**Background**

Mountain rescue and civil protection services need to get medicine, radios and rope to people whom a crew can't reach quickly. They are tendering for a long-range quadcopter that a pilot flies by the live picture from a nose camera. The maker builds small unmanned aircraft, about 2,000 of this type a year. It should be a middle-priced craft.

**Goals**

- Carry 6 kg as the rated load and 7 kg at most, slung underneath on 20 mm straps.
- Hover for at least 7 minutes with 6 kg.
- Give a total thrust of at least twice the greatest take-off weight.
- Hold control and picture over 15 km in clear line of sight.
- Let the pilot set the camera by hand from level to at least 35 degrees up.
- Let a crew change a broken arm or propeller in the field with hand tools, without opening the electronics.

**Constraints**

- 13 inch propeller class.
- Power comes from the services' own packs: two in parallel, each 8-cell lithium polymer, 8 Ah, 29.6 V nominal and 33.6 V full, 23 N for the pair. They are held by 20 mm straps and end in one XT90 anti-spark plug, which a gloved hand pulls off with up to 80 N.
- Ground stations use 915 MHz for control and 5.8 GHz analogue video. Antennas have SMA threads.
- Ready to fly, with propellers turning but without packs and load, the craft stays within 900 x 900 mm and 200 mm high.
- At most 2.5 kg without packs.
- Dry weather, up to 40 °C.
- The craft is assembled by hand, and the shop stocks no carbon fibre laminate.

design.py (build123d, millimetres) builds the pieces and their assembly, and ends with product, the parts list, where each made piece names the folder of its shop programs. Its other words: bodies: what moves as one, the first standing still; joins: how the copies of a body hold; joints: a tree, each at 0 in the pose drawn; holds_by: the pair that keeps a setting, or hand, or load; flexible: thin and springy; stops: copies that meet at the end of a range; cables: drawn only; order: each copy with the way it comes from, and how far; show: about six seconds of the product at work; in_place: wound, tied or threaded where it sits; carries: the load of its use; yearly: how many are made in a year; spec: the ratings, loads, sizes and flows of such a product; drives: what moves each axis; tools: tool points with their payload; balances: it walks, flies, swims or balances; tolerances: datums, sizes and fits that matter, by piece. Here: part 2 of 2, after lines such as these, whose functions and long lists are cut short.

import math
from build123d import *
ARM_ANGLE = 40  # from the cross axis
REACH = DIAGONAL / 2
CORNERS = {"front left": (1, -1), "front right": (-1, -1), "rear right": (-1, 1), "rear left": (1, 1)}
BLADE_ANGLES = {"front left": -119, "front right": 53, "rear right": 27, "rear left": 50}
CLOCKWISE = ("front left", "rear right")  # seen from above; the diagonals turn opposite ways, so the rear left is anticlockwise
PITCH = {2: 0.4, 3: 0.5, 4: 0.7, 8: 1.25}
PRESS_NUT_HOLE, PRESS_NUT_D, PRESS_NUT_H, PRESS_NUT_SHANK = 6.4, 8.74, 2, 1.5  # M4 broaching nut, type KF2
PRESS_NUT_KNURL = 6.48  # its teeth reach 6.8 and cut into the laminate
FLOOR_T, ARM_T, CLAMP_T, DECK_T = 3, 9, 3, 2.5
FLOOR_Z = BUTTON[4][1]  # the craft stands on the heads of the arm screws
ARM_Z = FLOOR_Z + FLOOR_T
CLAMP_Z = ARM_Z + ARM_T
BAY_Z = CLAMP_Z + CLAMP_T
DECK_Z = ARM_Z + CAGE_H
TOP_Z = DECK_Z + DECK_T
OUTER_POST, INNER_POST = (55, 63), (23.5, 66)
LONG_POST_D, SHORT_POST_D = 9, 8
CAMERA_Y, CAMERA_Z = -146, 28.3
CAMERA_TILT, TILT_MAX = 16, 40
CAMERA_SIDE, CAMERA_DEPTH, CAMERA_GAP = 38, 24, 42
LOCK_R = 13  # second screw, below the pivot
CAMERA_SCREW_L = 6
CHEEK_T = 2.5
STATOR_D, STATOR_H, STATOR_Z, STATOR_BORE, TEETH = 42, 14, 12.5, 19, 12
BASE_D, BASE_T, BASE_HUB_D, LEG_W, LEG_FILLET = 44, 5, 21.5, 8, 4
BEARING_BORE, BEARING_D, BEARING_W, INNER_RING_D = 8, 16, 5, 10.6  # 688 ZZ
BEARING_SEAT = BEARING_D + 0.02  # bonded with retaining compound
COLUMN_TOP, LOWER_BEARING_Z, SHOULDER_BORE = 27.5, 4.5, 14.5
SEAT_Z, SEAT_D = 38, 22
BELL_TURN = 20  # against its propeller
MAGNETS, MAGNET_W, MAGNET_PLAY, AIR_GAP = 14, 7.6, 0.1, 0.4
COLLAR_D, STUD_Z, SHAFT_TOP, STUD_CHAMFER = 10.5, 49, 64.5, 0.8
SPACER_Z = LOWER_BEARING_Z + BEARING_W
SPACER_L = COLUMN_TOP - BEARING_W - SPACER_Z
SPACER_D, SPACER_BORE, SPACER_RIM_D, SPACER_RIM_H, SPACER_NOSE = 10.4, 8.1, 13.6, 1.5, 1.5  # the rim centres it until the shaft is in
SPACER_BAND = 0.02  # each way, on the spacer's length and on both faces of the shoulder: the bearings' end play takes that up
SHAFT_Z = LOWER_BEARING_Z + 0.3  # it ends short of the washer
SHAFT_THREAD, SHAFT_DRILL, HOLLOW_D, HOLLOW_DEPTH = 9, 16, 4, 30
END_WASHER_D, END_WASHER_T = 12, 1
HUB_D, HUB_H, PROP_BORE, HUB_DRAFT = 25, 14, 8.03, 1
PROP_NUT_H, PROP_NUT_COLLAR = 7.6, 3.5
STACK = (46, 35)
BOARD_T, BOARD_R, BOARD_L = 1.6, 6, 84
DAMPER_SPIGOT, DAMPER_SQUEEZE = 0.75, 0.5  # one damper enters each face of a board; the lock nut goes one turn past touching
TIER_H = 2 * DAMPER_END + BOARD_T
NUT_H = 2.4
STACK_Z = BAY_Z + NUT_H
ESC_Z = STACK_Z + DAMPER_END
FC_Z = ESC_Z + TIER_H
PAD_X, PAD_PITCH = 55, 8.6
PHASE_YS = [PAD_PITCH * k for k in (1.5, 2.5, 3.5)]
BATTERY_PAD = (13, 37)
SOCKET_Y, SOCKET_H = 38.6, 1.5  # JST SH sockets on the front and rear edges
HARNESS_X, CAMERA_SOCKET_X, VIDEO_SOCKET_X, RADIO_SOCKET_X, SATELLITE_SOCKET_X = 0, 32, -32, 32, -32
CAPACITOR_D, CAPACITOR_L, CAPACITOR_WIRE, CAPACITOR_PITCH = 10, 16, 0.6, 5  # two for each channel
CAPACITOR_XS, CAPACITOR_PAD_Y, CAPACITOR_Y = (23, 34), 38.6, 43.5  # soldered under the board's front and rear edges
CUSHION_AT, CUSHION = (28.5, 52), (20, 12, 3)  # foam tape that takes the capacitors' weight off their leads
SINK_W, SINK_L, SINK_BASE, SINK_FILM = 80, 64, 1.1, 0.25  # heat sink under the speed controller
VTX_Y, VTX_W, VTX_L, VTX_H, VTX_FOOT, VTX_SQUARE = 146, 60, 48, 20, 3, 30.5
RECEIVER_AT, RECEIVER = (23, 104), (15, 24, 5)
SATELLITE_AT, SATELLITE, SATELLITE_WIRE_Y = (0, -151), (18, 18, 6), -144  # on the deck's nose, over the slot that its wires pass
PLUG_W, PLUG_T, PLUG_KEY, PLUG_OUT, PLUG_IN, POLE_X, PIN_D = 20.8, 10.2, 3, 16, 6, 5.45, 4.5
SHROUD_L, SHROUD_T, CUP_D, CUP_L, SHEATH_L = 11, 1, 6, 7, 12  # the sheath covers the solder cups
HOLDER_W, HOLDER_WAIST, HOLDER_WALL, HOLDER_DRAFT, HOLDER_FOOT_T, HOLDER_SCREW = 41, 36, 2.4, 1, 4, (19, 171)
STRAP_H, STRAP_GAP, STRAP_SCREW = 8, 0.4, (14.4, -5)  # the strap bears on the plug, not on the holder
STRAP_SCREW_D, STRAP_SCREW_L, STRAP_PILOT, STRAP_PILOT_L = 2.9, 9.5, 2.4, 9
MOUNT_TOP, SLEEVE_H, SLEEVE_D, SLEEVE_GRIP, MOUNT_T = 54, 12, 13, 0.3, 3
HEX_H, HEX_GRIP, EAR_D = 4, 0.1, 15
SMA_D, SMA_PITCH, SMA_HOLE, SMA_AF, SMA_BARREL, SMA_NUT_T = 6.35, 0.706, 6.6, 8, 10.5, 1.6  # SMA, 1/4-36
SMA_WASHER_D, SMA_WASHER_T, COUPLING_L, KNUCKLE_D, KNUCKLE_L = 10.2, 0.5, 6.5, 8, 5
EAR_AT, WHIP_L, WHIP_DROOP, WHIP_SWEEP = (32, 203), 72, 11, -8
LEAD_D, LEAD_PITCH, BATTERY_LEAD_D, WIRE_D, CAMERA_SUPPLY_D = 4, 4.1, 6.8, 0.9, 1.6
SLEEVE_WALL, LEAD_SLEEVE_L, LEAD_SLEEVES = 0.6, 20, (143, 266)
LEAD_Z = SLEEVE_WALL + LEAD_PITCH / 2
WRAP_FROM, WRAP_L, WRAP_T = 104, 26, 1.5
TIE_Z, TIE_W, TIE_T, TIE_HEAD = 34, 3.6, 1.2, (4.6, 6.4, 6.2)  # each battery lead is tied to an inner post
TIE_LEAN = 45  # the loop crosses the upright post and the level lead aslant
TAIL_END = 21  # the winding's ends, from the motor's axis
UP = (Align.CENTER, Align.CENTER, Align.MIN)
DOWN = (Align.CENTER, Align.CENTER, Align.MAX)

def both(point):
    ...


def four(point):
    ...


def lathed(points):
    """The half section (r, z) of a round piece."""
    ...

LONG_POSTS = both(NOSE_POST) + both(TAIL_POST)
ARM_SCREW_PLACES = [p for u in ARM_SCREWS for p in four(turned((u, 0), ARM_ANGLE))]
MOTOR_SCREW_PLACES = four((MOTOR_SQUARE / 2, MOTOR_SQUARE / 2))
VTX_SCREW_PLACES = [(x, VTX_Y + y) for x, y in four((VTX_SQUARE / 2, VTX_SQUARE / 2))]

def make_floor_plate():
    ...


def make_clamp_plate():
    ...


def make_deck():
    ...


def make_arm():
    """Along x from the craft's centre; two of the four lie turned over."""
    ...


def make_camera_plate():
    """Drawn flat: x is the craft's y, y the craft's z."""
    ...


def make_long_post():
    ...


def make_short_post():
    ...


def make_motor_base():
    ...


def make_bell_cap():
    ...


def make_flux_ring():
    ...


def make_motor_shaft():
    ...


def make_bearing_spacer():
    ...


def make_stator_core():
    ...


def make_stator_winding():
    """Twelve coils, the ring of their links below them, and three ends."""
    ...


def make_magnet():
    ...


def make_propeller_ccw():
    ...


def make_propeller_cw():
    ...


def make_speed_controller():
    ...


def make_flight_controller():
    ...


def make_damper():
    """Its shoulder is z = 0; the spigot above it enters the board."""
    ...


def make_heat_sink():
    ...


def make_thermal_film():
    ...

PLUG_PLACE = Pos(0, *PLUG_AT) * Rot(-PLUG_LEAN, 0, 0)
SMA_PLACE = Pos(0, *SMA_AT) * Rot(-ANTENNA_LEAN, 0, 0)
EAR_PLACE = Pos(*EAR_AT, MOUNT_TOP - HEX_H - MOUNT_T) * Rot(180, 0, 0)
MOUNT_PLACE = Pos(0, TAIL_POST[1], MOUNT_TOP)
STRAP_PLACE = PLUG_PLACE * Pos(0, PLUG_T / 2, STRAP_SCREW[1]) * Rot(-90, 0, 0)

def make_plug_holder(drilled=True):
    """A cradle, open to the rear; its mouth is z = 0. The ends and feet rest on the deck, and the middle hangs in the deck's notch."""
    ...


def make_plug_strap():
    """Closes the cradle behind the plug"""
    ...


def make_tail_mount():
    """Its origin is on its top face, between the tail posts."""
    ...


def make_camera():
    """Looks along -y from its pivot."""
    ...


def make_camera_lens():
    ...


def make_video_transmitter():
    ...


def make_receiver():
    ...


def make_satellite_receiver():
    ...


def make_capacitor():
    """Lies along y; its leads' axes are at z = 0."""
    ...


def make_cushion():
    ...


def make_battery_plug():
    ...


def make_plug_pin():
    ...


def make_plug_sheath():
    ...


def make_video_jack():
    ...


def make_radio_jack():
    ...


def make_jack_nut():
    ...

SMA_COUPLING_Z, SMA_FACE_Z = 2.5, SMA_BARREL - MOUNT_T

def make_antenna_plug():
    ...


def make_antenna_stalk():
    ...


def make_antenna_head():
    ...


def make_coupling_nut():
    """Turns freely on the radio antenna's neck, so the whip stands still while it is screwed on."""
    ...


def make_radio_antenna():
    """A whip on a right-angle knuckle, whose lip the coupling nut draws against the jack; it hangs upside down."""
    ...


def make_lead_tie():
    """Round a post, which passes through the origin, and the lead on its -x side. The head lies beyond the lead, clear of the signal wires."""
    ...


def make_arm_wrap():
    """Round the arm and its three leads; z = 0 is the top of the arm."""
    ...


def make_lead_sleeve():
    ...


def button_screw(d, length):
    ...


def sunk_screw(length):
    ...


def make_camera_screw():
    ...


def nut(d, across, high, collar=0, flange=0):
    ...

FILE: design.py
def make_stack_nut():
    return nut(3, 5.5, NUT_H)


def make_lock_nut():
    return nut(3, 5.5, NUT_H, collar=1.6)


def make_propeller_nut():
    return nut(8, 13, PROP_NUT_H, collar=PROP_NUT_COLLAR, flange=17.9)


def make_press_nut():
    with BuildPart() as part:
        revolve(lathed([(2, -PRESS_NUT_SHANK), (PRESS_NUT_KNURL / 2, -PRESS_NUT_SHANK), (PRESS_NUT_KNURL / 2, 0), (PRESS_NUT_D / 2, 0), (PRESS_NUT_D / 2, PRESS_NUT_H), (2, PRESS_NUT_H)]), Axis.Z)
    return part.part


def ring(bore, outside, high):
    with BuildPart() as part:
        Cylinder(outside / 2, high, align=UP)
        Hole(bore / 2)
    return part.part


def make_bearing_inner():
    return ring(BEARING_BORE, INNER_RING_D, BEARING_W)


def make_bearing_outer():
    with BuildPart() as part:
        Cylinder(BEARING_D / 2, BEARING_W, align=UP)
        Hole(INNER_RING_D / 2 + 0.05)
        with Locations((0, 0, 0), (0, 0, BEARING_W)):
            Cylinder(BEARING_D / 2 - 1.1, 0.6, mode=Mode.SUBTRACT)  # the shields lie back
    return part.part


def make_end_washer():
    return ring(4.3, END_WASHER_D, END_WASHER_T)


def make_jack_washer():
    return ring(SMA_HOLE, SMA_WASHER_D, SMA_WASHER_T)


def make_strap_screw():
    r = STRAP_SCREW_D / 2
    with BuildPart() as part:
        revolve(lathed([(0, -STRAP_SCREW_L), (0.3, -STRAP_SCREW_L), (r, 1.6 * r - STRAP_SCREW_L), (r, 0), (2.75, 0), (2.75, 1.4), (1.8, 2.4), (0, 2.4)]), Axis.Z)
        with Locations((0, 0, 2.4)):
            for angle in (0, 90):
                Box(3, 0.7, 1.4, rotation=(0, 0, angle), align=DOWN, mode=Mode.SUBTRACT)
    return part.part


# ================================================================ places
def heading(corner):
    sx, sy = CORNERS[corner]
    return math.degrees(math.atan2(sy * math.sin(math.radians(ARM_ANGLE)), sx * math.cos(math.radians(ARM_ANGLE))))


def on_arm(corner, along=0):
    return Rot(0, 0, heading(corner)) * Pos(along, 0, CLAMP_Z)


def arm_place(corner):
    sx, sy = CORNERS[corner]
    return on_arm(corner) * (Pos(0, 0, -ARM_T) if sx == sy else Rot(180, 0, 0))


def from_below(x, y, z):
    return Pos(x, y, z) * Rot(180, 0, 0)


MOTORS = [on_arm(corner, REACH) for corner in CORNERS]
ROTORS = [Pos(m.position) * Rot(0, 0, BLADE_ANGLES[corner] + BELL_TURN) for m, corner in zip(MOTORS, CORNERS)]
PROP_SEAT = Pos(0, 0, SEAT_Z) * Rot(0, 0, -BELL_TURN)
ESC_TOP, FC_TOP = ESC_Z + BOARD_T, FC_Z + BOARD_T
CAPACITORS = [Pos(sx * x, 0, ESC_Z - CAPACITOR_WIRE / 2) * Rot(0, 0, 90 - 90 * sy) for sx, sy in CORNERS.values() for x in CAPACITOR_XS]
BEARING_ZS = (LOWER_BEARING_Z, COLUMN_TOP - BEARING_W)
CAMERA_PLACE = Pos(0, CAMERA_Y, CAMERA_Z) * Rot(-CAMERA_TILT, 0, 0)
CAMERA_SCREWS = [CAMERA_PLACE * Pos(s * (CAMERA_GAP / 2 + CHEEK_T), 0, z) * Rot(0, s * 90, 0) for s in (1, -1) for z in (0, -LOCK_R)]

if __name__ == "__main__":
    arm, cheek, long_post, short_post = make_arm(), make_camera_plate(), make_long_post(), make_short_post()
    base, cap, flux_ring, shaft = make_motor_base(), make_bell_cap(), make_flux_ring(), make_motor_shaft()
    core, winding, magnet = make_stator_core(), make_stator_winding(), make_magnet()
    inner, outer, washer, spacer = make_bearing_inner(), make_bearing_outer(), make_end_washer(), make_bearing_spacer()
    cw, ccw, prop_nut = make_propeller_cw(), make_propeller_ccw(), make_propeller_nut()
    damper, wrap, sleeve, pin, jack_nut = make_damper(), make_arm_wrap(), make_lead_sleeve(), make_plug_pin(), make_jack_nut()
    press_nut, stack_nut, lock_nut, camera_screw = make_press_nut(), make_stack_nut(), make_lock_nut(), make_camera_screw()
    capacitor, cushion, tie, jack_washer, strap_screw = make_capacitor(), make_cushion(), make_lead_tie(), make_jack_washer(), make_strap_screw()
    m3x8, m3x10, m3x25 = (button_screw(3, length) for length in (8, 10, 25))
    m4x8, m4x14, m4x18 = (button_screw(4, length) for length in (8, 14, 18))
    sunk12, sunk35 = (sunk_screw(length) for length in (12, 35))
    assembly = Compound(children=[
        Pos(0, 0, FLOOR_Z) * make_floor_plate(),  # Floor plate-1
        *[arm_place(corner) * arm for corner in CORNERS],  # Arm
        Pos(0, 0, CLAMP_Z) * make_clamp_plate(),  # Clamp plate-1
        Pos(0, 0, DECK_Z) * make_deck(),  # Deck-1
        *[Plane.YZ.offset(x).location * cheek for x in (CAMERA_GAP / 2, -CAMERA_GAP / 2 - CHEEK_T)],  # Camera plate
        *[Pos(x, y, ARM_Z) * long_post for x, y in LONG_POSTS],  # Long post
        *[Pos(x, y, BAY_Z) * short_post for x, y in four(INNER_POST) + four(OUTER_POST)],  # Short post
        *[Pos(x, y, BAY_Z) * press_nut for x, y in ARM_SCREW_PLACES],  # Press nut
        *[from_below(x, y, FLOOR_Z) * m4x18 for x, y in ARM_SCREW_PLACES],  # Arm screw
        *[from_below(x, y, FLOOR_Z) * m3x25 for x, y in four(OUTER_POST)],  # Through screw
        *[from_below(x, y, z) * m3x10 for places, z in ((four(INNER_POST), CLAMP_Z), (LONG_POSTS, FLOOR_Z)) for x, y in places],  # Post screw
        *[Pos(x, y, TOP_Z) * sunk12 for x, y in LONG_POSTS + four(INNER_POST) + four(OUTER_POST)],  # Deck screw
        *[m * base for m in MOTORS],  # Motor base
        *[m * core for m in MOTORS],  # Stator core
        *[m * winding for m in MOTORS],  # Stator winding
        *[m * Pos(0, 0, z) * outer for m in MOTORS for z in BEARING_ZS],  # Bearing outer ring
        *[m * from_below(u, v, -ARM_T) * m4x14 for m in MOTORS for u, v in MOTOR_SCREW_PLACES],  # Motor screw
        *[r * Pos(0, 0, z) * inner for r in ROTORS for z in BEARING_ZS],  # Bearing inner ring
        *[r * shaft for r in ROTORS],  # Motor shaft
        *[r * cap for r in ROTORS],  # Bell cap
        *[r * flux_ring for r in ROTORS],  # Flux ring
        *[r * Rot(0, 0, 360 * k / MAGNETS) * magnet for r in ROTORS for k in range(MAGNETS)],  # Magnet
        *[r * Pos(0, 0, SPACER_Z) * spacer for r in ROTORS],  # Bearing spacer
        *[r * Pos(0, 0, LOWER_BEARING_Z - END_WASHER_T) * washer for r in ROTORS],  # End washer
        *[r * from_below(0, 0, LOWER_BEARING_Z - END_WASHER_T) * m4x8 for r in ROTORS],  # Bell screw
        *[r * PROP_SEAT * cw for r, corner in zip(ROTORS, CORNERS) if corner in CLOCKWISE],  # Propeller CW
        *[r * PROP_SEAT * ccw for r, corner in zip(ROTORS, CORNERS) if corner not in CLOCKWISE],  # Propeller CCW
        *[r * Pos(0, 0, SEAT_Z + HUB_H) * prop_nut for r in ROTORS],  # Propeller nut
        *[from_below(x, y, CLAMP_Z) * sunk35 for x, y in four(STACK)],  # Stack screw
        *[Pos(x, y, BAY_Z) * stack_nut for x, y in four(STACK)],  # Stack nut
        *[Pos(x, y, ESC_Z) * damper for x, y in four(STACK)],  # Lower damper
        *[from_below(x, y, ESC_TOP) * damper for x, y in four(STACK)],  # Middle damper
        *[Pos(x, y, FC_Z) * damper for x, y in four(STACK)],  # Middle damper
        *[from_below(x, y, FC_TOP) * damper for x, y in four(STACK)],  # Upper damper
        *[Pos(x, y, STACK_Z + 2 * TIER_H - DAMPER_SQUEEZE) * lock_nut for x, y in four(STACK)],  # Lock nut
        Pos(0, 0, ESC_Z) * make_speed_controller(),  # Speed controller-1
        Pos(0, 0, ESC_Z - SINK_FILM) * make_thermal_film(),  # Thermal film-1
        Pos(0, 0, ESC_Z - SINK_FILM) * make_heat_sink(),  # Heat sink-1
        *[place * capacitor for place in CAPACITORS],  # Capacitor
        *[Pos(x, y, BAY_Z) * cushion for x, y in four(CUSHION_AT)],  # Capacitor cushion
        *[Pos(x, y, TIE_Z) * Rot(-TIE_LEAN, 0, angle) * tie for (x, y), angle in zip(both(INNER_POST), (0, 180))],  # Lead tie
        Pos(0, 0, FC_Z) * make_flight_controller(),  # Flight controller-1
        CAMERA_PLACE * make_camera(),  # Camera-1
        CAMERA_PLACE * make_camera_lens(),  # Camera lens-1
        *[place * camera_screw for place in CAMERA_SCREWS],  # Camera screw
        Pos(0, VTX_Y, ARM_Z) * make_video_transmitter(),  # Video transmitter-1
        *[from_below(x, y, FLOOR_Z) * m3x8 for x, y in VTX_SCREW_PLACES],  # Transmitter screw
        Pos(*RECEIVER_AT, ARM_Z) * make_receiver(),  # Receiver-1
        Pos(*SATELLITE_AT, TOP_Z) * make_satellite_receiver(),  # Satellite receiver-1
        PLUG_PLACE * make_plug_holder(),  # Plug holder-1
        *[Pos(x, y, TOP_Z + HOLDER_FOOT_T) * sunk12 for x, y in both(HOLDER_SCREW)],  # Holder screw
        *[from_below(x, y, DECK_Z) * lock_nut for x, y in both(HOLDER_SCREW)],  # Lock nut
        PLUG_PLACE * make_battery_plug(),  # Battery plug-1
        *[PLUG_PLACE * Pos(x, 0) * pin for x in (POLE_X, -POLE_X)],  # Plug pin
        PLUG_PLACE * make_plug_sheath(),  # Plug sheath-1
        STRAP_PLACE * make_plug_strap(),  # Plug strap-1
        *[STRAP_PLACE * Pos(x, y, CLAMP_T) * strap_screw for x, y in both((STRAP_SCREW[0], 0))],  # Strap screw
        MOUNT_PLACE * make_tail_mount(),  # Tail mount-1
        SMA_PLACE * Rot(0, 0, 30) * make_video_jack(),  # Video jack-1
        EAR_PLACE * make_radio_jack(),  # Radio jack-1
        *[place * jack_washer for place in (SMA_PLACE, EAR_PLACE)],  # Jack washer
        *[place * Pos(0, 0, SMA_WASHER_T) * jack_nut for place in (SMA_PLACE, EAR_PLACE)],  # Jack nut
        SMA_PLACE * make_antenna_plug(),  # Antenna plug-1
        SMA_PLACE * make_antenna_stalk(),  # Antenna stalk-1
        SMA_PLACE * make_antenna_head(),  # Antenna head-1
        EAR_PLACE * make_coupling_nut(),  # Coupling nut-1
        EAR_PLACE * Rot(0, 0, -WHIP_SWEEP) * make_radio_antenna(),  # Radio antenna-1
        *[on_arm(corner, WRAP_FROM) * wrap for corner in CORNERS],  # Arm wrap
        *[on_arm(corner, u) * sleeve for corner in CORNERS for u in LEAD_SLEEVES],  # Lead sleeve
    ])


# ================================================================ product
def copies(name, first, last=None):
    return [f"{name}-{k}" for k in range(first, (last or first) + 1)]


def of_motor(name, k, each=1):
    return copies(name, (k - 1) * each + 1, k * each)


def propeller_of(k):
    return f"Propeller {'CW' if k % 2 else 'CCW'}-{(k + 1) // 2}"


def at(place, *point):
    return list((place * Pos(*point)).position)


def way(place, *direction):
    return list((place * Pos(*direction)).position - place.position)


def thread(male, d, start, end, pitch=None):
    return {"male": male, "d": d, "pitch": pitch or PITCH[d], "from": list(start), "to": list(end)}


def cable(d, colour, *points):
    return {"d": d, "finish": f"{colour} plastic", "through": [list(p) if isinstance(p[0], str) else ["frame", list(p[0]), list(p[1])] for p in points]}


def motor_leads(corner):
    """From the pads under the speed controller, along the arm, to the winding's ends."""
    (sx, sy), place = CORNERS[corner], on_arm(corner)
    along = way(place, 1, 0, 0)
    for k, y in enumerate(PHASE_YS):
        lane = (k - 1) * LEAD_PITCH * sx * sy
        run = [(u, LEAD_Z) for u in (WRAP_FROM, LEAD_SLEEVES[0] + LEAD_SLEEVE_L, 192)] + [(230, LEAD_Z + 4), (LEAD_SLEEVES[1], LEAD_Z), (REACH - TAIL_END, LEAD_Z)]
        yield cable(LEAD_D, "black", ((sx * PAD_X, sy * y, ESC_Z - LEAD_D / 2), way(place, 1, 0.25 * sx * sy, 0)), *[(at(place, u, lane, z), along) for u, z in run])


MOUTH = SOCKET_Y + 2.6
FORE, AFT = (0, -1, 0), (0, 1, 0)
HARNESS_COLOURS = ("red", "black", "white", "yellow", "green", "blue", "orange", "grey")

# Rails
#   battery  29.6 V (33.6 full), 85 A in a full-load hover, 320 A with all four motors at their peak: XT90 plug, 8 AWG leads, shunts, speed controller.
#            The flight controller calls for a landing from 90 A and holds it to 120 A for good, 160 A for 10 s and 320 A for 2 s, which warms a contact by 23 K and the leads by 14 K;
#            the same reading reaches the four channels' processors, which cut their duty above 320 A.
#            Eight capacitors, 2,640 uF and 36 A of ripple, share the 26 A of a full-load hover; a surge diode lies beside them
#   12 V     0.3 A, speed controller's converter: four gate drivers; 3.3 V from it for their four microcontrollers
#   harness  battery voltage to the flight controller, 0.6 A, behind a 2 A fuse on the speed controller
#   5 V      1.5 A, flight controller's converter: both receivers and camera; 3.3 V from it for processor, sensors and display chip
#   12 V     1.5 A, flight controller's second converter: video transmitter
# Motors 1 to 4: channels 1 to 4 (80 A each), three 13 AWG leads each; no brakes, encoders or fans
# The speed controller loses 19 W in that hover, 34 W at 4 x 40 A and 126 W at 4 x 80 A; board and heat sink shed 1.4 W/K in flight and store 80 J/K
# Harness, 8 wires: battery, ground, four motor signals, current, telemetry
# Camera: 5 V, ground, video. Transmitter: 12 V, ground, video, control. Each receiver: 5 V, ground, two serial wires
# Stop: the disarm command cuts all four channels; the plug cuts the supply. On a lost link the flight controller flies the craft home or lands it
# The motors' supply has no fuse, as on all such craft: the flight controller watches current and voltage. The batteries are not part of the product; their half is the anti-spark XT90-S
# Thin wires end in crimped JST SH plugs, and the camera's red one is sleeved between its ends; only wires and sockets are drawn
cables = [
    *[lead for corner in CORNERS for lead in motor_leads(corner)],
    *[cable(BATTERY_LEAD_D, colour, ((s * BATTERY_PAD[0], BATTERY_PAD[1], ESC_TOP + BATTERY_LEAD_D / 2), AFT),
            ((s * (INNER_POST[0] - (SHORT_POST_D + BATTERY_LEAD_D) / 2), INNER_POST[1], TIE_Z), AFT), bight,
            *[(at(PLUG_PLACE, s * POLE_X, 0, -PLUG_IN - depth), way(PLUG_PLACE, 0, 0, 1)) for depth in (SHEATH_L + 2, CUP_L)])
      for s, colour, bight in ((-1, "red", ((12, 126, 38), (0.1, 1, 0.1))), (1, "black", ((24, 132, 31), (0, 1, 0.1))))],
    *[cable(WIRE_D, colour, ((HARNESS_X + k - 3.5, -MOUTH, ESC_TOP + SOCKET_H), FORE), ((HARNESS_X + k - 3.5, -MOUTH - 12, (ESC_TOP + FC_TOP) / 2 + SOCKET_H), (0, 0, 1)),
            ((HARNESS_X + k - 3.5, -MOUTH, FC_TOP + SOCKET_H), AFT)) for k, colour in enumerate(HARNESS_COLOURS)],
    *[cable(CAMERA_SUPPLY_D if colour == "red" else WIRE_D, colour, ((CAMERA_SOCKET_X + k, -MOUTH, FC_TOP + SOCKET_H), FORE), ((33 + 2 * k, -68, z), (-0.1, -1, 0)), ((8 + 2 * k, -96, 44 + 2 * k), (-0.4, -1, 0)),
            ("camera", at(CAMERA_PLACE, 2 * k, CAMERA_DEPTH / 2 + 1.5, 8), way(CAMERA_PLACE, 0, -1, 0))) for k, colour, z in ((-1.3, "red", 29), (0, "white", 48), (1, "yellow", 51))],
    *[cable(WIRE_D, colour, ((VIDEO_SOCKET_X + k - 1.5, MOUTH, FC_TOP + SOCKET_H), AFT), ((VIDEO_SOCKET_X + k - 1.5, 80, 32), (0, 1, -0.6)),
            ((k - 21.5, VTX_Y - VTX_L / 2 - 1.5, ARM_Z + 7), AFT)) for k, colour in enumerate(("red", "black", "yellow", "green"))],
    *[cable(WIRE_D, colour, ((RADIO_SOCKET_X + k - 1.5, MOUTH, FC_TOP + SOCKET_H), AFT), ((RADIO_SOCKET_X + k - 1.5, 74, 32), (0, 1, -0.8)),
            ((RECEIVER_AT[0] + k - 1.5, RECEIVER_AT[1] - 6, ARM_Z + RECEIVER[2]), (0, 0.6, -1))) for k, colour in enumerate(("red", "black", "white", "blue"))],
    cable(2.5, "black", ((0, VTX_Y + VTX_L / 2 + 3, ARM_Z + 7), AFT), (at(SMA_PLACE, 0, 0, -MOUNT_T - HEX_H - 6), way(SMA_PLACE, 0, 0, 1))),
    # The satellite receiver's four wires, in one sleeve
    cable(2, "black", ((SATELLITE_SOCKET_X, -MOUTH, FC_TOP + SOCKET_H), FORE), ((-33, -68, 48), (0.1, -1, 0)), ((-8, -96, 52), (0.4, -1, 0.1)),
          ((0, SATELLITE_WIRE_Y, 63), (0, 0, 1)), ((0, SATELLITE_WIRE_Y, TOP_Z), (0, 0, 1))),
    cable(1.2, "grey", ((RECEIVER_AT[0] + 5, RECEIVER_AT[1] + RECEIVER[1] / 2, ARM_Z + 2.5), (0.8, 1, 0)), ((34, 130, ARM_Z + 2), AFT), ((33, 168, ARM_Z + 4), (-0.2, 1, 0.3)),
          ((16, 181, 44), (-0.1, 0.2, 1)), ((15.5, 194, MOUNT_TOP + 3.5), (0.1, 1, 0)), (at(EAR_PLACE, -7, 0, -MOUNT_T - HEX_H - 3.5), (1, 0, 0))),
]

CARBON = {"material": "phenolic laminate", "finish": "#2b2c2f plastic"}
STATOR = "wound stator 4214, 12 slots, 440 KV, 33.6 V 80 A"
CAMERA = "FPV camera 1500 TVL, 38 mm, M2 brass inserts, 5 V 0.6 W"
PLUG = "battery plug Amass XT90H-M with sheath, 2 poles, 90 A 500 V, 0.3 mOhm"
WHIP = "915 MHz whip antenna, right-angle SMA with free coupling nut"
ANTENNA = "5.8 GHz circular-polarised antenna on a stalk, SMA"
SMA_MALE = [thread(True, SMA_D, (0, 0, -MOUNT_T), (0, 0, SMA_FACE_Z), SMA_PITCH)]
SMA_FEMALE = [thread(False, SMA_D, (0, 0, SMA_COUPLING_Z), (0, 0, SMA_FACE_Z), SMA_PITCH)]
BLACK_STEEL = {"finish": "blackened steel"}
MOTOR_NUMBERS = range(1, len(CORNERS) + 1)
SPACER_FACE_R, SHOULDER_FACE_R = (SPACER_BORE + SPACER_D) / 4, (SHOULDER_BORE + BEARING_SEAT) / 4


def put(names, way_in=(0, 0, 1), travel=30):
    return {"put": [names] if isinstance(names, str) else names, "from": list(way_in), "travel": travel}


BELOW = (0, 0, -1)


def motor_steps(k):
    bearings = list(zip(of_motor("Bearing outer ring", k, 2), of_motor("Bearing inner ring", k, 2)))
    return [
        {"group": f"bell {k}", "steps": [{"put": [f"Bell cap-{k}"]}, put(f"Motor shaft-{k}", BELOW, 45), put(f"Flux ring-{k}", BELOW), put(of_motor("Magnet", k, MAGNETS), BELOW)]},
        {"group": f"motor {k}", "steps": [
            {"put": [f"Motor base-{k}"]}, put(list(bearings[0]), BELOW), put(f"Bearing spacer-{k}"), put(list(bearings[1])), put([f"Stator core-{k}", f"Stator winding-{k}"]),
            put(f"@bell {k}", travel=40),  # balanced first, with putty inside the cap
            put(f"End washer-{k}", BELOW), put(f"Bell screw-{k}", BELOW)]},
        put(f"@motor {k}"), put(of_motor("Motor screw", k, 4), BELOW)]


product = {
    "name": "Long-range FPV quadcopter, 13 inch",
    "yearly": 2000,
    "pieces": {
        "Floor plate": {"folder": "floor_plate", **CARBON},
        "Clamp plate": {"folder": "clamp_plate", **CARBON},
        "Deck": {"folder": "deck", "material": CARBON["material"], "finish": "#46474b plastic"},
        "Arm": {"folder": "arm", **CARBON},
        "Camera plate": {"folder": "camera_plate", **CARBON},
        "Long post": {"folder": "long_post", "material": "aluminium 6061-T6", "finish": "black anodised"},
        "Short post": {"folder": "short_post", "material": "aluminium 6061-T6", "finish": "black anodised"},
        "Motor base": {"folder": "motor_base", "material": "aluminium 7075-T6", "finish": "black anodised"},
        "Bell cap": {"folder": "bell_cap", "material": "aluminium 7075-T6", "finish": "black anodised"},
        "Flux ring": {"folder": "flux_ring", "material": "mild steel S235", "finish": "#2e2f32 paint"},
        "Motor shaft": {"folder": "motor_shaft", "material": "stainless steel 420", "finish": "stainless steel",
                        "threads": [thread(True, 8, (0, 0, STUD_Z), (0, 0, SHAFT_TOP)), thread(False, 4, (0, 0, SHAFT_Z), (0, 0, SHAFT_Z + SHAFT_THREAD))]},
        "Bearing spacer": {"folder": "bearing_spacer", "material": "aluminium 7075-T6", "finish": "aluminium"},
        "Propeller CW": {"folder": "propeller_cw", "material": "PC", "finish": "#404145 plastic"},
        "Propeller CCW": {"folder": "propeller_ccw", "material": "PC", "finish": "#404145 plastic"},
        "Speed controller": {"folder": "speed_controller", "material": "FR4", "finish": "black plastic"},
        "Flight controller": {"folder": "flight_controller", "material": "FR4", "finish": "black plastic"},
        "Heat sink": {"folder": "heat_sink", "material": "aluminium 6063-T6", "finish": "black anodised"},
        "Lower damper": {"folder": "damper", "material": "silicone", "finish": "#e3c51f rubber"},
        "Middle damper": {"folder": "damper", "material": "silicone", "finish": "#2b2c2f rubber"},
        "Upper damper": {"folder": "damper", "material": "silicone", "finish": "#e3c51f rubber"},
        "Plug holder": {"folder": "plug_holder", "material": "PA6-GF30", "finish": "#2b2c2f plastic"},
        "Plug strap": {"folder": "plug_strap", **CARBON},
        "Tail mount": {"folder": "tail_mount", "material": "TPU", "finish": "#2b2c2f plastic"},
        "Stator core": {"bought": STATOR, "material": "electrical steel", "finish": "#2f4a35 paint", "grams": 69},
        "Stator winding": {"bought": STATOR, "material": "copper", "finish": "copper", "grams": 31},
        "Magnet": {"bought": "arc magnet N52SH, 14 x 7.6 x 1.6", "material": "neodymium", "finish": "nickel", "grams": 1.3},
        "Bearing outer ring": {"bought": "BEARING 688"},
        "Bearing inner ring": {"bought": "BEARING 688"},
        "End washer": {"bought": "large or penny washer ISO7093 M4, 12 x 1, zinc steel", "material": "steel", "finish": "zinc steel", "grams": 0.8},
        "Propeller nut": {"bought": "flanged nylon-insert lock nut DIN 6926 M8", "material": "steel", "grams": 8, "threads": [thread(False, 8, (0, 0, 0), (0, 0, PROP_NUT_H + PROP_NUT_COLLAR))], **BLACK_STEEL},
        "Press nut": {"bought": "knurled broaching press nut M4 for laminate, type KF2", "material": "steel", "finish": "zinc steel", "grams": 0.9,
                      "threads": [thread(False, 4, (0, 0, -PRESS_NUT_SHANK), (0, 0, PRESS_NUT_H))]},
        "Arm screw": {"bought": "ISO7380 M4x18", **BLACK_STEEL},
        "Motor screw": {"bought": "ISO7380 M4x14", **BLACK_STEEL},
        "Bell screw": {"bought": "ISO7380 M4x8", **BLACK_STEEL},
        "Through screw": {"bought": "ISO7380 M3x25", **BLACK_STEEL},
        "Post screw": {"bought": "ISO7380 M3x10", **BLACK_STEEL},
        "Transmitter screw": {"bought": "ISO7380 M3x8", **BLACK_STEEL},
        "Deck screw": {"bought": "ISO10642 M3x12", "finish": "stainless steel"},
        "Holder screw": {"bought": "ISO10642 M3x12", "finish": "stainless steel"},
        "Strap screw": {"bought": "TAPPING 2.9x9.5", **BLACK_STEEL},
        "Stack screw": {"bought": "ISO10642 M3x35", **BLACK_STEEL},
        # A fused nylon patch holds these by friction, and again after each change of tilt; no adhesive comes near the camera's ABS case
        "Camera screw": {"bought": "socket cap screw M2 x 6 to ISO 4762, with nylon patch", "material": "stainless steel", "finish": "stainless steel", "grams": 0.25,
                         "threads": [thread(True, 2, (0, 0, 0), (0, 0, -CAMERA_SCREW_L))]},
        "Stack nut": {"bought": "ISO4032 M3", **BLACK_STEEL},
        "Lock nut": {"bought": "ISO10511 M3", **BLACK_STEEL},
        "Capacitor": {"bought": "polymer aluminium capacitor 330 uF 50 V, 10 x 16, 15 mOhm, 4.5 A ripple", "material": "aluminium", "finish": "black plastic", "grams": 1.9},
        "Capacitor cushion": {"bought": "double-sided foam tape 3 thick, 20 x 12", "material": "foam", "finish": "black rubber", "grams": 0.1},
        "Thermal film": {"bought": "insulating thermal adhesive tape 0.25 thick, 80 x 64, 0.6 W/mK", "material": "acrylic", "finish": "white plastic", "grams": 2},
        "Lead tie": {"bought": "cable tie 3.6 x 140, nylon, 180 N", "material": "pa66", "finish": "black plastic", "grams": 0.4, "flexible": True},
        "Camera": {"bought": CAMERA, "material": "ABS", "finish": "#26272a plastic", "grams": 30,
                   "threads": [thread(False, 2, (s * CAMERA_GAP / 2, 0, z), (s * (CAMERA_GAP / 2 - 4.5), 0, z)) for s in (1, -1) for z in (0, -LOCK_R)]},
        "Camera lens": {"bought": CAMERA, "material": "glass", "finish": "#3b2f2c plastic", "grams": 3},
        "Video transmitter": {"bought": "5.8 GHz video transmitter 3 W with heat sink, 12 V 0.9 A", "material": "aluminium", "finish": "#57554a paint", "grams": 42,
                              "threads": [thread(False, 3, (x, y - VTX_Y, 0), (x, y - VTX_Y, 6)) for x, y in VTX_SCREW_PLACES]},
        "Receiver": {"bought": "915 MHz control receiver in shrink sleeve, 5 V 0.5 W", "material": "FR4", "finish": "#55585a plastic", "grams": 3},
        "Satellite receiver": {"bought": "satellite positioning receiver with ceramic antenna, 18 x 18 x 6, wires underneath, 5 V 0.2 W", "material": "FR4", "finish": "#b9a98a plastic", "grams": 5},
        "Battery plug": {"bought": PLUG, "material": "PA6", "finish": "#f5cf4b plastic", "grams": 2.5},
        "Plug pin": {"bought": PLUG, "material": "brass", "finish": "gold", "grams": 2.5},
        "Plug sheath": {"bought": PLUG, "material": "PA6", "finish": "#55585a plastic", "grams": 1.2},
        "Video jack": {"bought": "SMA bulkhead jack, straight", "material": "brass", "finish": "gold", "grams": 3, "threads": SMA_MALE},
        "Radio jack": {"bought": "SMA bulkhead jack, right angle", "material": "brass", "finish": "gold", "grams": 4, "threads": SMA_MALE},
        "Jack washer": {"bought": "SMA toothed lock washer 6.6 x 10.2 x 0.5", "material": "phosphor bronze", "finish": "gold", "grams": 0.2},
        "Jack nut": {"bought": "SMA panel nut 1/4-36", "material": "brass", "finish": "gold", "grams": 0.3, "threads": [thread(False, SMA_D, (0, 0, 0), (0, 0, SMA_NUT_T), SMA_PITCH)]},
        "Antenna plug": {"bought": ANTENNA, "material": "brass", "finish": "gold", "grams": 3, "threads": SMA_FEMALE},
        "Antenna stalk": {"bought": ANTENNA, "material": "PVC", "finish": "#2b2c2f plastic", "grams": 7},
        "Antenna head": {"bought": ANTENNA, "material": "PC", "finish": "#8b93a1 plastic", "grams": 2},
        "Radio antenna": {"bought": WHIP, "material": "PVC", "finish": "#3a3b3e plastic", "grams": 3},
        "Coupling nut": {"bought": WHIP, "material": "brass", "finish": "#55585a paint", "grams": 1.2, "threads": SMA_FEMALE},
        "Arm wrap": {"bought": "self-adhesive cloth harness tape, 26 wide", "material": "fabric", "finish": "#2d2f31 plastic", "grams": 2},
        "Lead sleeve": {"bought": "heat-shrink sleeve 12 x 20", "material": "rubber", "finish": "black rubber", "grams": 0.4},
    },
    "bodies": {
        "frame": ["Floor plate-1"],
        **{f"{corner} rotor": [propeller_of(k), *of_motor("Magnet", k, MAGNETS), *of_motor("Bearing inner ring", k, 2),
                               *[f"{name}-{k}" for name in ("Motor shaft", "Bell cap", "Flux ring", "Bearing spacer", "End washer", "Bell screw", "Propeller nut")]]
           for k, corner in enumerate(CORNERS, 1)},
        "camera": ["Camera-1", "Camera lens-1", *copies("Camera screw", 1, 4)],
    },
    "joins": [
        *[[name, "Clamp plate-1", "press"] for name in copies("Press nut", 1, 8)],
        *[join for k in MOTOR_NUMBERS for join in (
            [f"Stator core-{k}", f"Motor base-{k}", "glue"], [f"Motor shaft-{k}", f"Bell cap-{k}", "press"], [f"Flux ring-{k}", f"Bell cap-{k}", "glue"],
            *[[name, f"Flux ring-{k}", "glue"] for name in of_motor("Magnet", k, MAGNETS)],
            *[[name, f"Motor base-{k}", "glue"] for name in of_motor("Bearing outer ring", k, 2)],
            [f"Bell screw-{k}", f"Motor shaft-{k}", "glue"],  # medium thread locker, as on every screw in a motor, post or press nut; all come undone by key
            [f"Arm wrap-{k}", f"Arm-{k}", "glue"])],
        *[[name, "Floor plate-1", "press"] for name in copies("Camera plate", 1, 2)],
        *[[name, "Speed controller-1", "solder"] for name in copies("Capacitor", 1, len(CAPACITORS))],
        *[[f"Capacitor cushion-{k}", name, "glue"] for k in MOTOR_NUMBERS for name in ("Clamp plate-1", *of_motor("Capacitor", k, len(CAPACITOR_XS)))],
        *[["Thermal film-1", name, "glue"] for name in ("Speed controller-1", "Heat sink-1")],
        ["Lead tie-1", "Short post-4", "tie"], ["Lead tie-2", "Short post-3", "tie"],
        ["Receiver-1", "Floor plate-1", "glue"],  # double-sided tape
        ["Satellite receiver-1", "Deck-1", "glue"],  # the same tape
        *[["Tail mount-1", name, "press"] for name in copies("Long post", 3, 4)],
    ],
    "joints": [
        *[{"name": corner, "type": "hinge", "on": "frame", "moves": f"{corner} rotor", "at": at(m, 0, 0, STATOR_Z), "axis": [0, 0, 1]} for m, corner in zip(MOTORS, CORNERS)],
        {"name": "camera tilt", "type": "hinge", "on": "frame", "moves": "camera", "at": [0, CAMERA_Y, CAMERA_Z], "axis": [-1, 0, 0],
         "range": [-CAMERA_TILT, TILT_MAX - CAMERA_TILT], "holds_by": ["Camera screw-1", "Camera plate-1"]},
    ],
    "stops": [{"joint": "camera tilt", "at": end, "between": ["Camera screw-2", "Camera plate-1"]} for end in (-CAMERA_TILT, TILT_MAX - CAMERA_TILT)],

    # 0.0217 N m/A and 440 rpm/V at 29.6 V. The peak is the controller's 80 A; the rated 40 A is an estimate
    # A full-load hover takes 27.7 N of each rotor, at about 6,500 rpm and 0.63 N m; 80 A gives about 75 N
    "drives": [{"joint": corner, "by": [f"Stator core-{k}", f"Flux ring-{k}"], "rated": 0.87, "peak": 1.7, "speed": 78000, "brake": False} for k, corner in enumerate(CORNERS, 1)],
    "tools": [{"on": "Floor plate-1", "at": [0, 0, FLOOR_Z], "payload_kg": 6}],
    "balances": True,
    "cables": cables,
    "order": [
        {"put": ["Floor plate-1"]},
        *[put(f"Arm-{k}") for k in MOTOR_NUMBERS],
        {"group": "clamp", "steps": [
            {"put": ["Clamp plate-1"]}, put(copies("Press nut", 1, 8)), put(copies("Stack screw", 1, 4), BELOW, 45), put(copies("Stack nut", 1, 4), travel=45),
            put(copies("Short post", 1, 4)), put(copies("Post screw", 1, 4), BELOW)]},
        put("@clamp"), put(copies("Arm screw", 1, 8), BELOW),
        put(copies("Short post", 5, 8)), put(copies("Through screw", 1, 4), BELOW),
        put(copies("Long post", 1, 4)), put(copies("Post screw", 5, 8), BELOW),
        *[step for k in MOTOR_NUMBERS for step in motor_steps(k)],
        put(copies("Capacitor cushion", 1, 4)), put(copies("Lower damper", 1, 4), travel=40),
        # Plug, sheath and battery leads are one lead set, soldered on the bench and then to the bare speed controller; the plug lies loose at the tail until the deck is on
        {"group": "speed controller", "steps": [
            {"put": ["Speed controller-1"]}, put(copies("Capacitor", 1, len(CAPACITORS)), BELOW), put("Thermal film-1", BELOW), put("Heat sink-1", BELOW)]},
        put("@speed controller", travel=60), {"put": copies("Lead tie", 1, 2), "in_place": "tied"},
        put(copies("Middle damper", 1, 4)), put(copies("Middle damper", 5, 8)), put("Flight controller-1", travel=60), put(copies("Upper damper", 1, 4)),
        put(copies("Lock nut", 1, 4)),
        put("Video transmitter-1", travel=70), put(copies("Transmitter screw", 1, 4), BELOW), put("Receiver-1", travel=70),
        {"group": "camera cage", "steps": [
            {"put": ["Camera-1", "Camera lens-1"]},
            *[put(names, (s, 0, 0)) for k, s in ((1, 1), (2, -1)) for names in (f"Camera plate-{k}", copies("Camera screw", 2 * k - 1, 2 * k))]]},
        put("@camera cage", travel=70),
        {"group": "tail", "steps": [
            {"put": ["Tail mount-1"]}, put("Video jack-1", way(SMA_PLACE, *BELOW), 16), *[put(name, way(SMA_PLACE, 0, 0, 1)) for name in ("Jack washer-1", "Jack nut-1")],
            put("Radio jack-1"), put("Jack washer-2", BELOW), put("Jack nut-2", BELOW)]},
        put("@tail", travel=50),
        {"group": "deck", "steps": [
            {"put": ["Deck-1"]}, put("Plug holder-1"), put(copies("Holder screw", 1, 2)), put(copies("Lock nut", 5, 6), BELOW),
            put("Satellite receiver-1")]},  # its wires pass the slot before their plug is put on, and are plugged in before the deck is closed
        put("@deck"), put(copies("Deck screw", 1, 12)),
        # The leads lie in the deck's open notch; with the strap off, plug and deck part without unsoldering
        {"put": ["Battery plug-1", *copies("Plug pin", 1, 2), "Plug sheath-1"], "path": [way(PLUG_PLACE, 0, 1, 0), [0, 30, 0]]},
        put("Plug strap-1", way(PLUG_PLACE, 0, 1, 0), 10), put(copies("Strap screw", 1, 2), way(PLUG_PLACE, 0, 1, 0), 15),
        put(["Antenna plug-1", "Antenna stalk-1", "Antenna head-1"], way(SMA_PLACE, 0, 0, 1)), put(["Radio antenna-1", "Coupling nut-1"], BELOW, 10),
        {"put": copies("Lead sleeve", 1, 8), "in_place": "threaded"},  # slid on before the leads are soldered, and shrunk now
        {"put": copies("Arm wrap", 1, 4), "in_place": "wound"},
        put([propeller_of(k) for k in MOTOR_NUMBERS]), put(copies("Propeller nut", 1, 4)),
    ],
    "show": [
        {"move": {"camera tilt": -CAMERA_TILT}, "seconds": 0.7},
        {"move": {"camera tilt": TILT_MAX - CAMERA_TILT}, "seconds": 1},
        {"move": {corner: -360 if corner in CLOCKWISE else 360 for corner in CORNERS}, "seconds": 1.3},
        {"move": {corner: -2880 if corner in CLOCKWISE else 2880 for corner in CORNERS}, "seconds": 3, "steady": True},
    ],
    "tolerances": {
        "Bearing spacer": {"features": [{"at": [SPACER_FACE_R, 0, SPACER_L], "place": SPACER_BAND}]},
        "Motor base": {"features": [{"at": [SHOULDER_FACE_R, 0, z], "place": SPACER_BAND} for z in (SPACER_Z, SPACER_Z + SPACER_L)]},
    },
    "carries": [{"on": ["Deck-1"], "newtons": 23}],  # two batteries
    "spec": {"grams": 1950, "volts": 29.6, "loads": [
        {"on": "Motor base-1", "newtons": 75, "way": [0, 0, 1], "at": at(MOTORS[0], 0, 0, BASE_T)},  # full throttle
        {"on": "Floor plate-1", "newtons": 69, "way": [0, 0, -1], "at": [0, 0, FLOOR_Z]},  # the greatest payload
        {"on": "Battery plug-1", "newtons": 80, "way": way(PLUG_PLACE, 0, 0, 1), "at": at(PLUG_PLACE, 0, 0, PLUG_OUT)}]},  # pulling the battery off
}
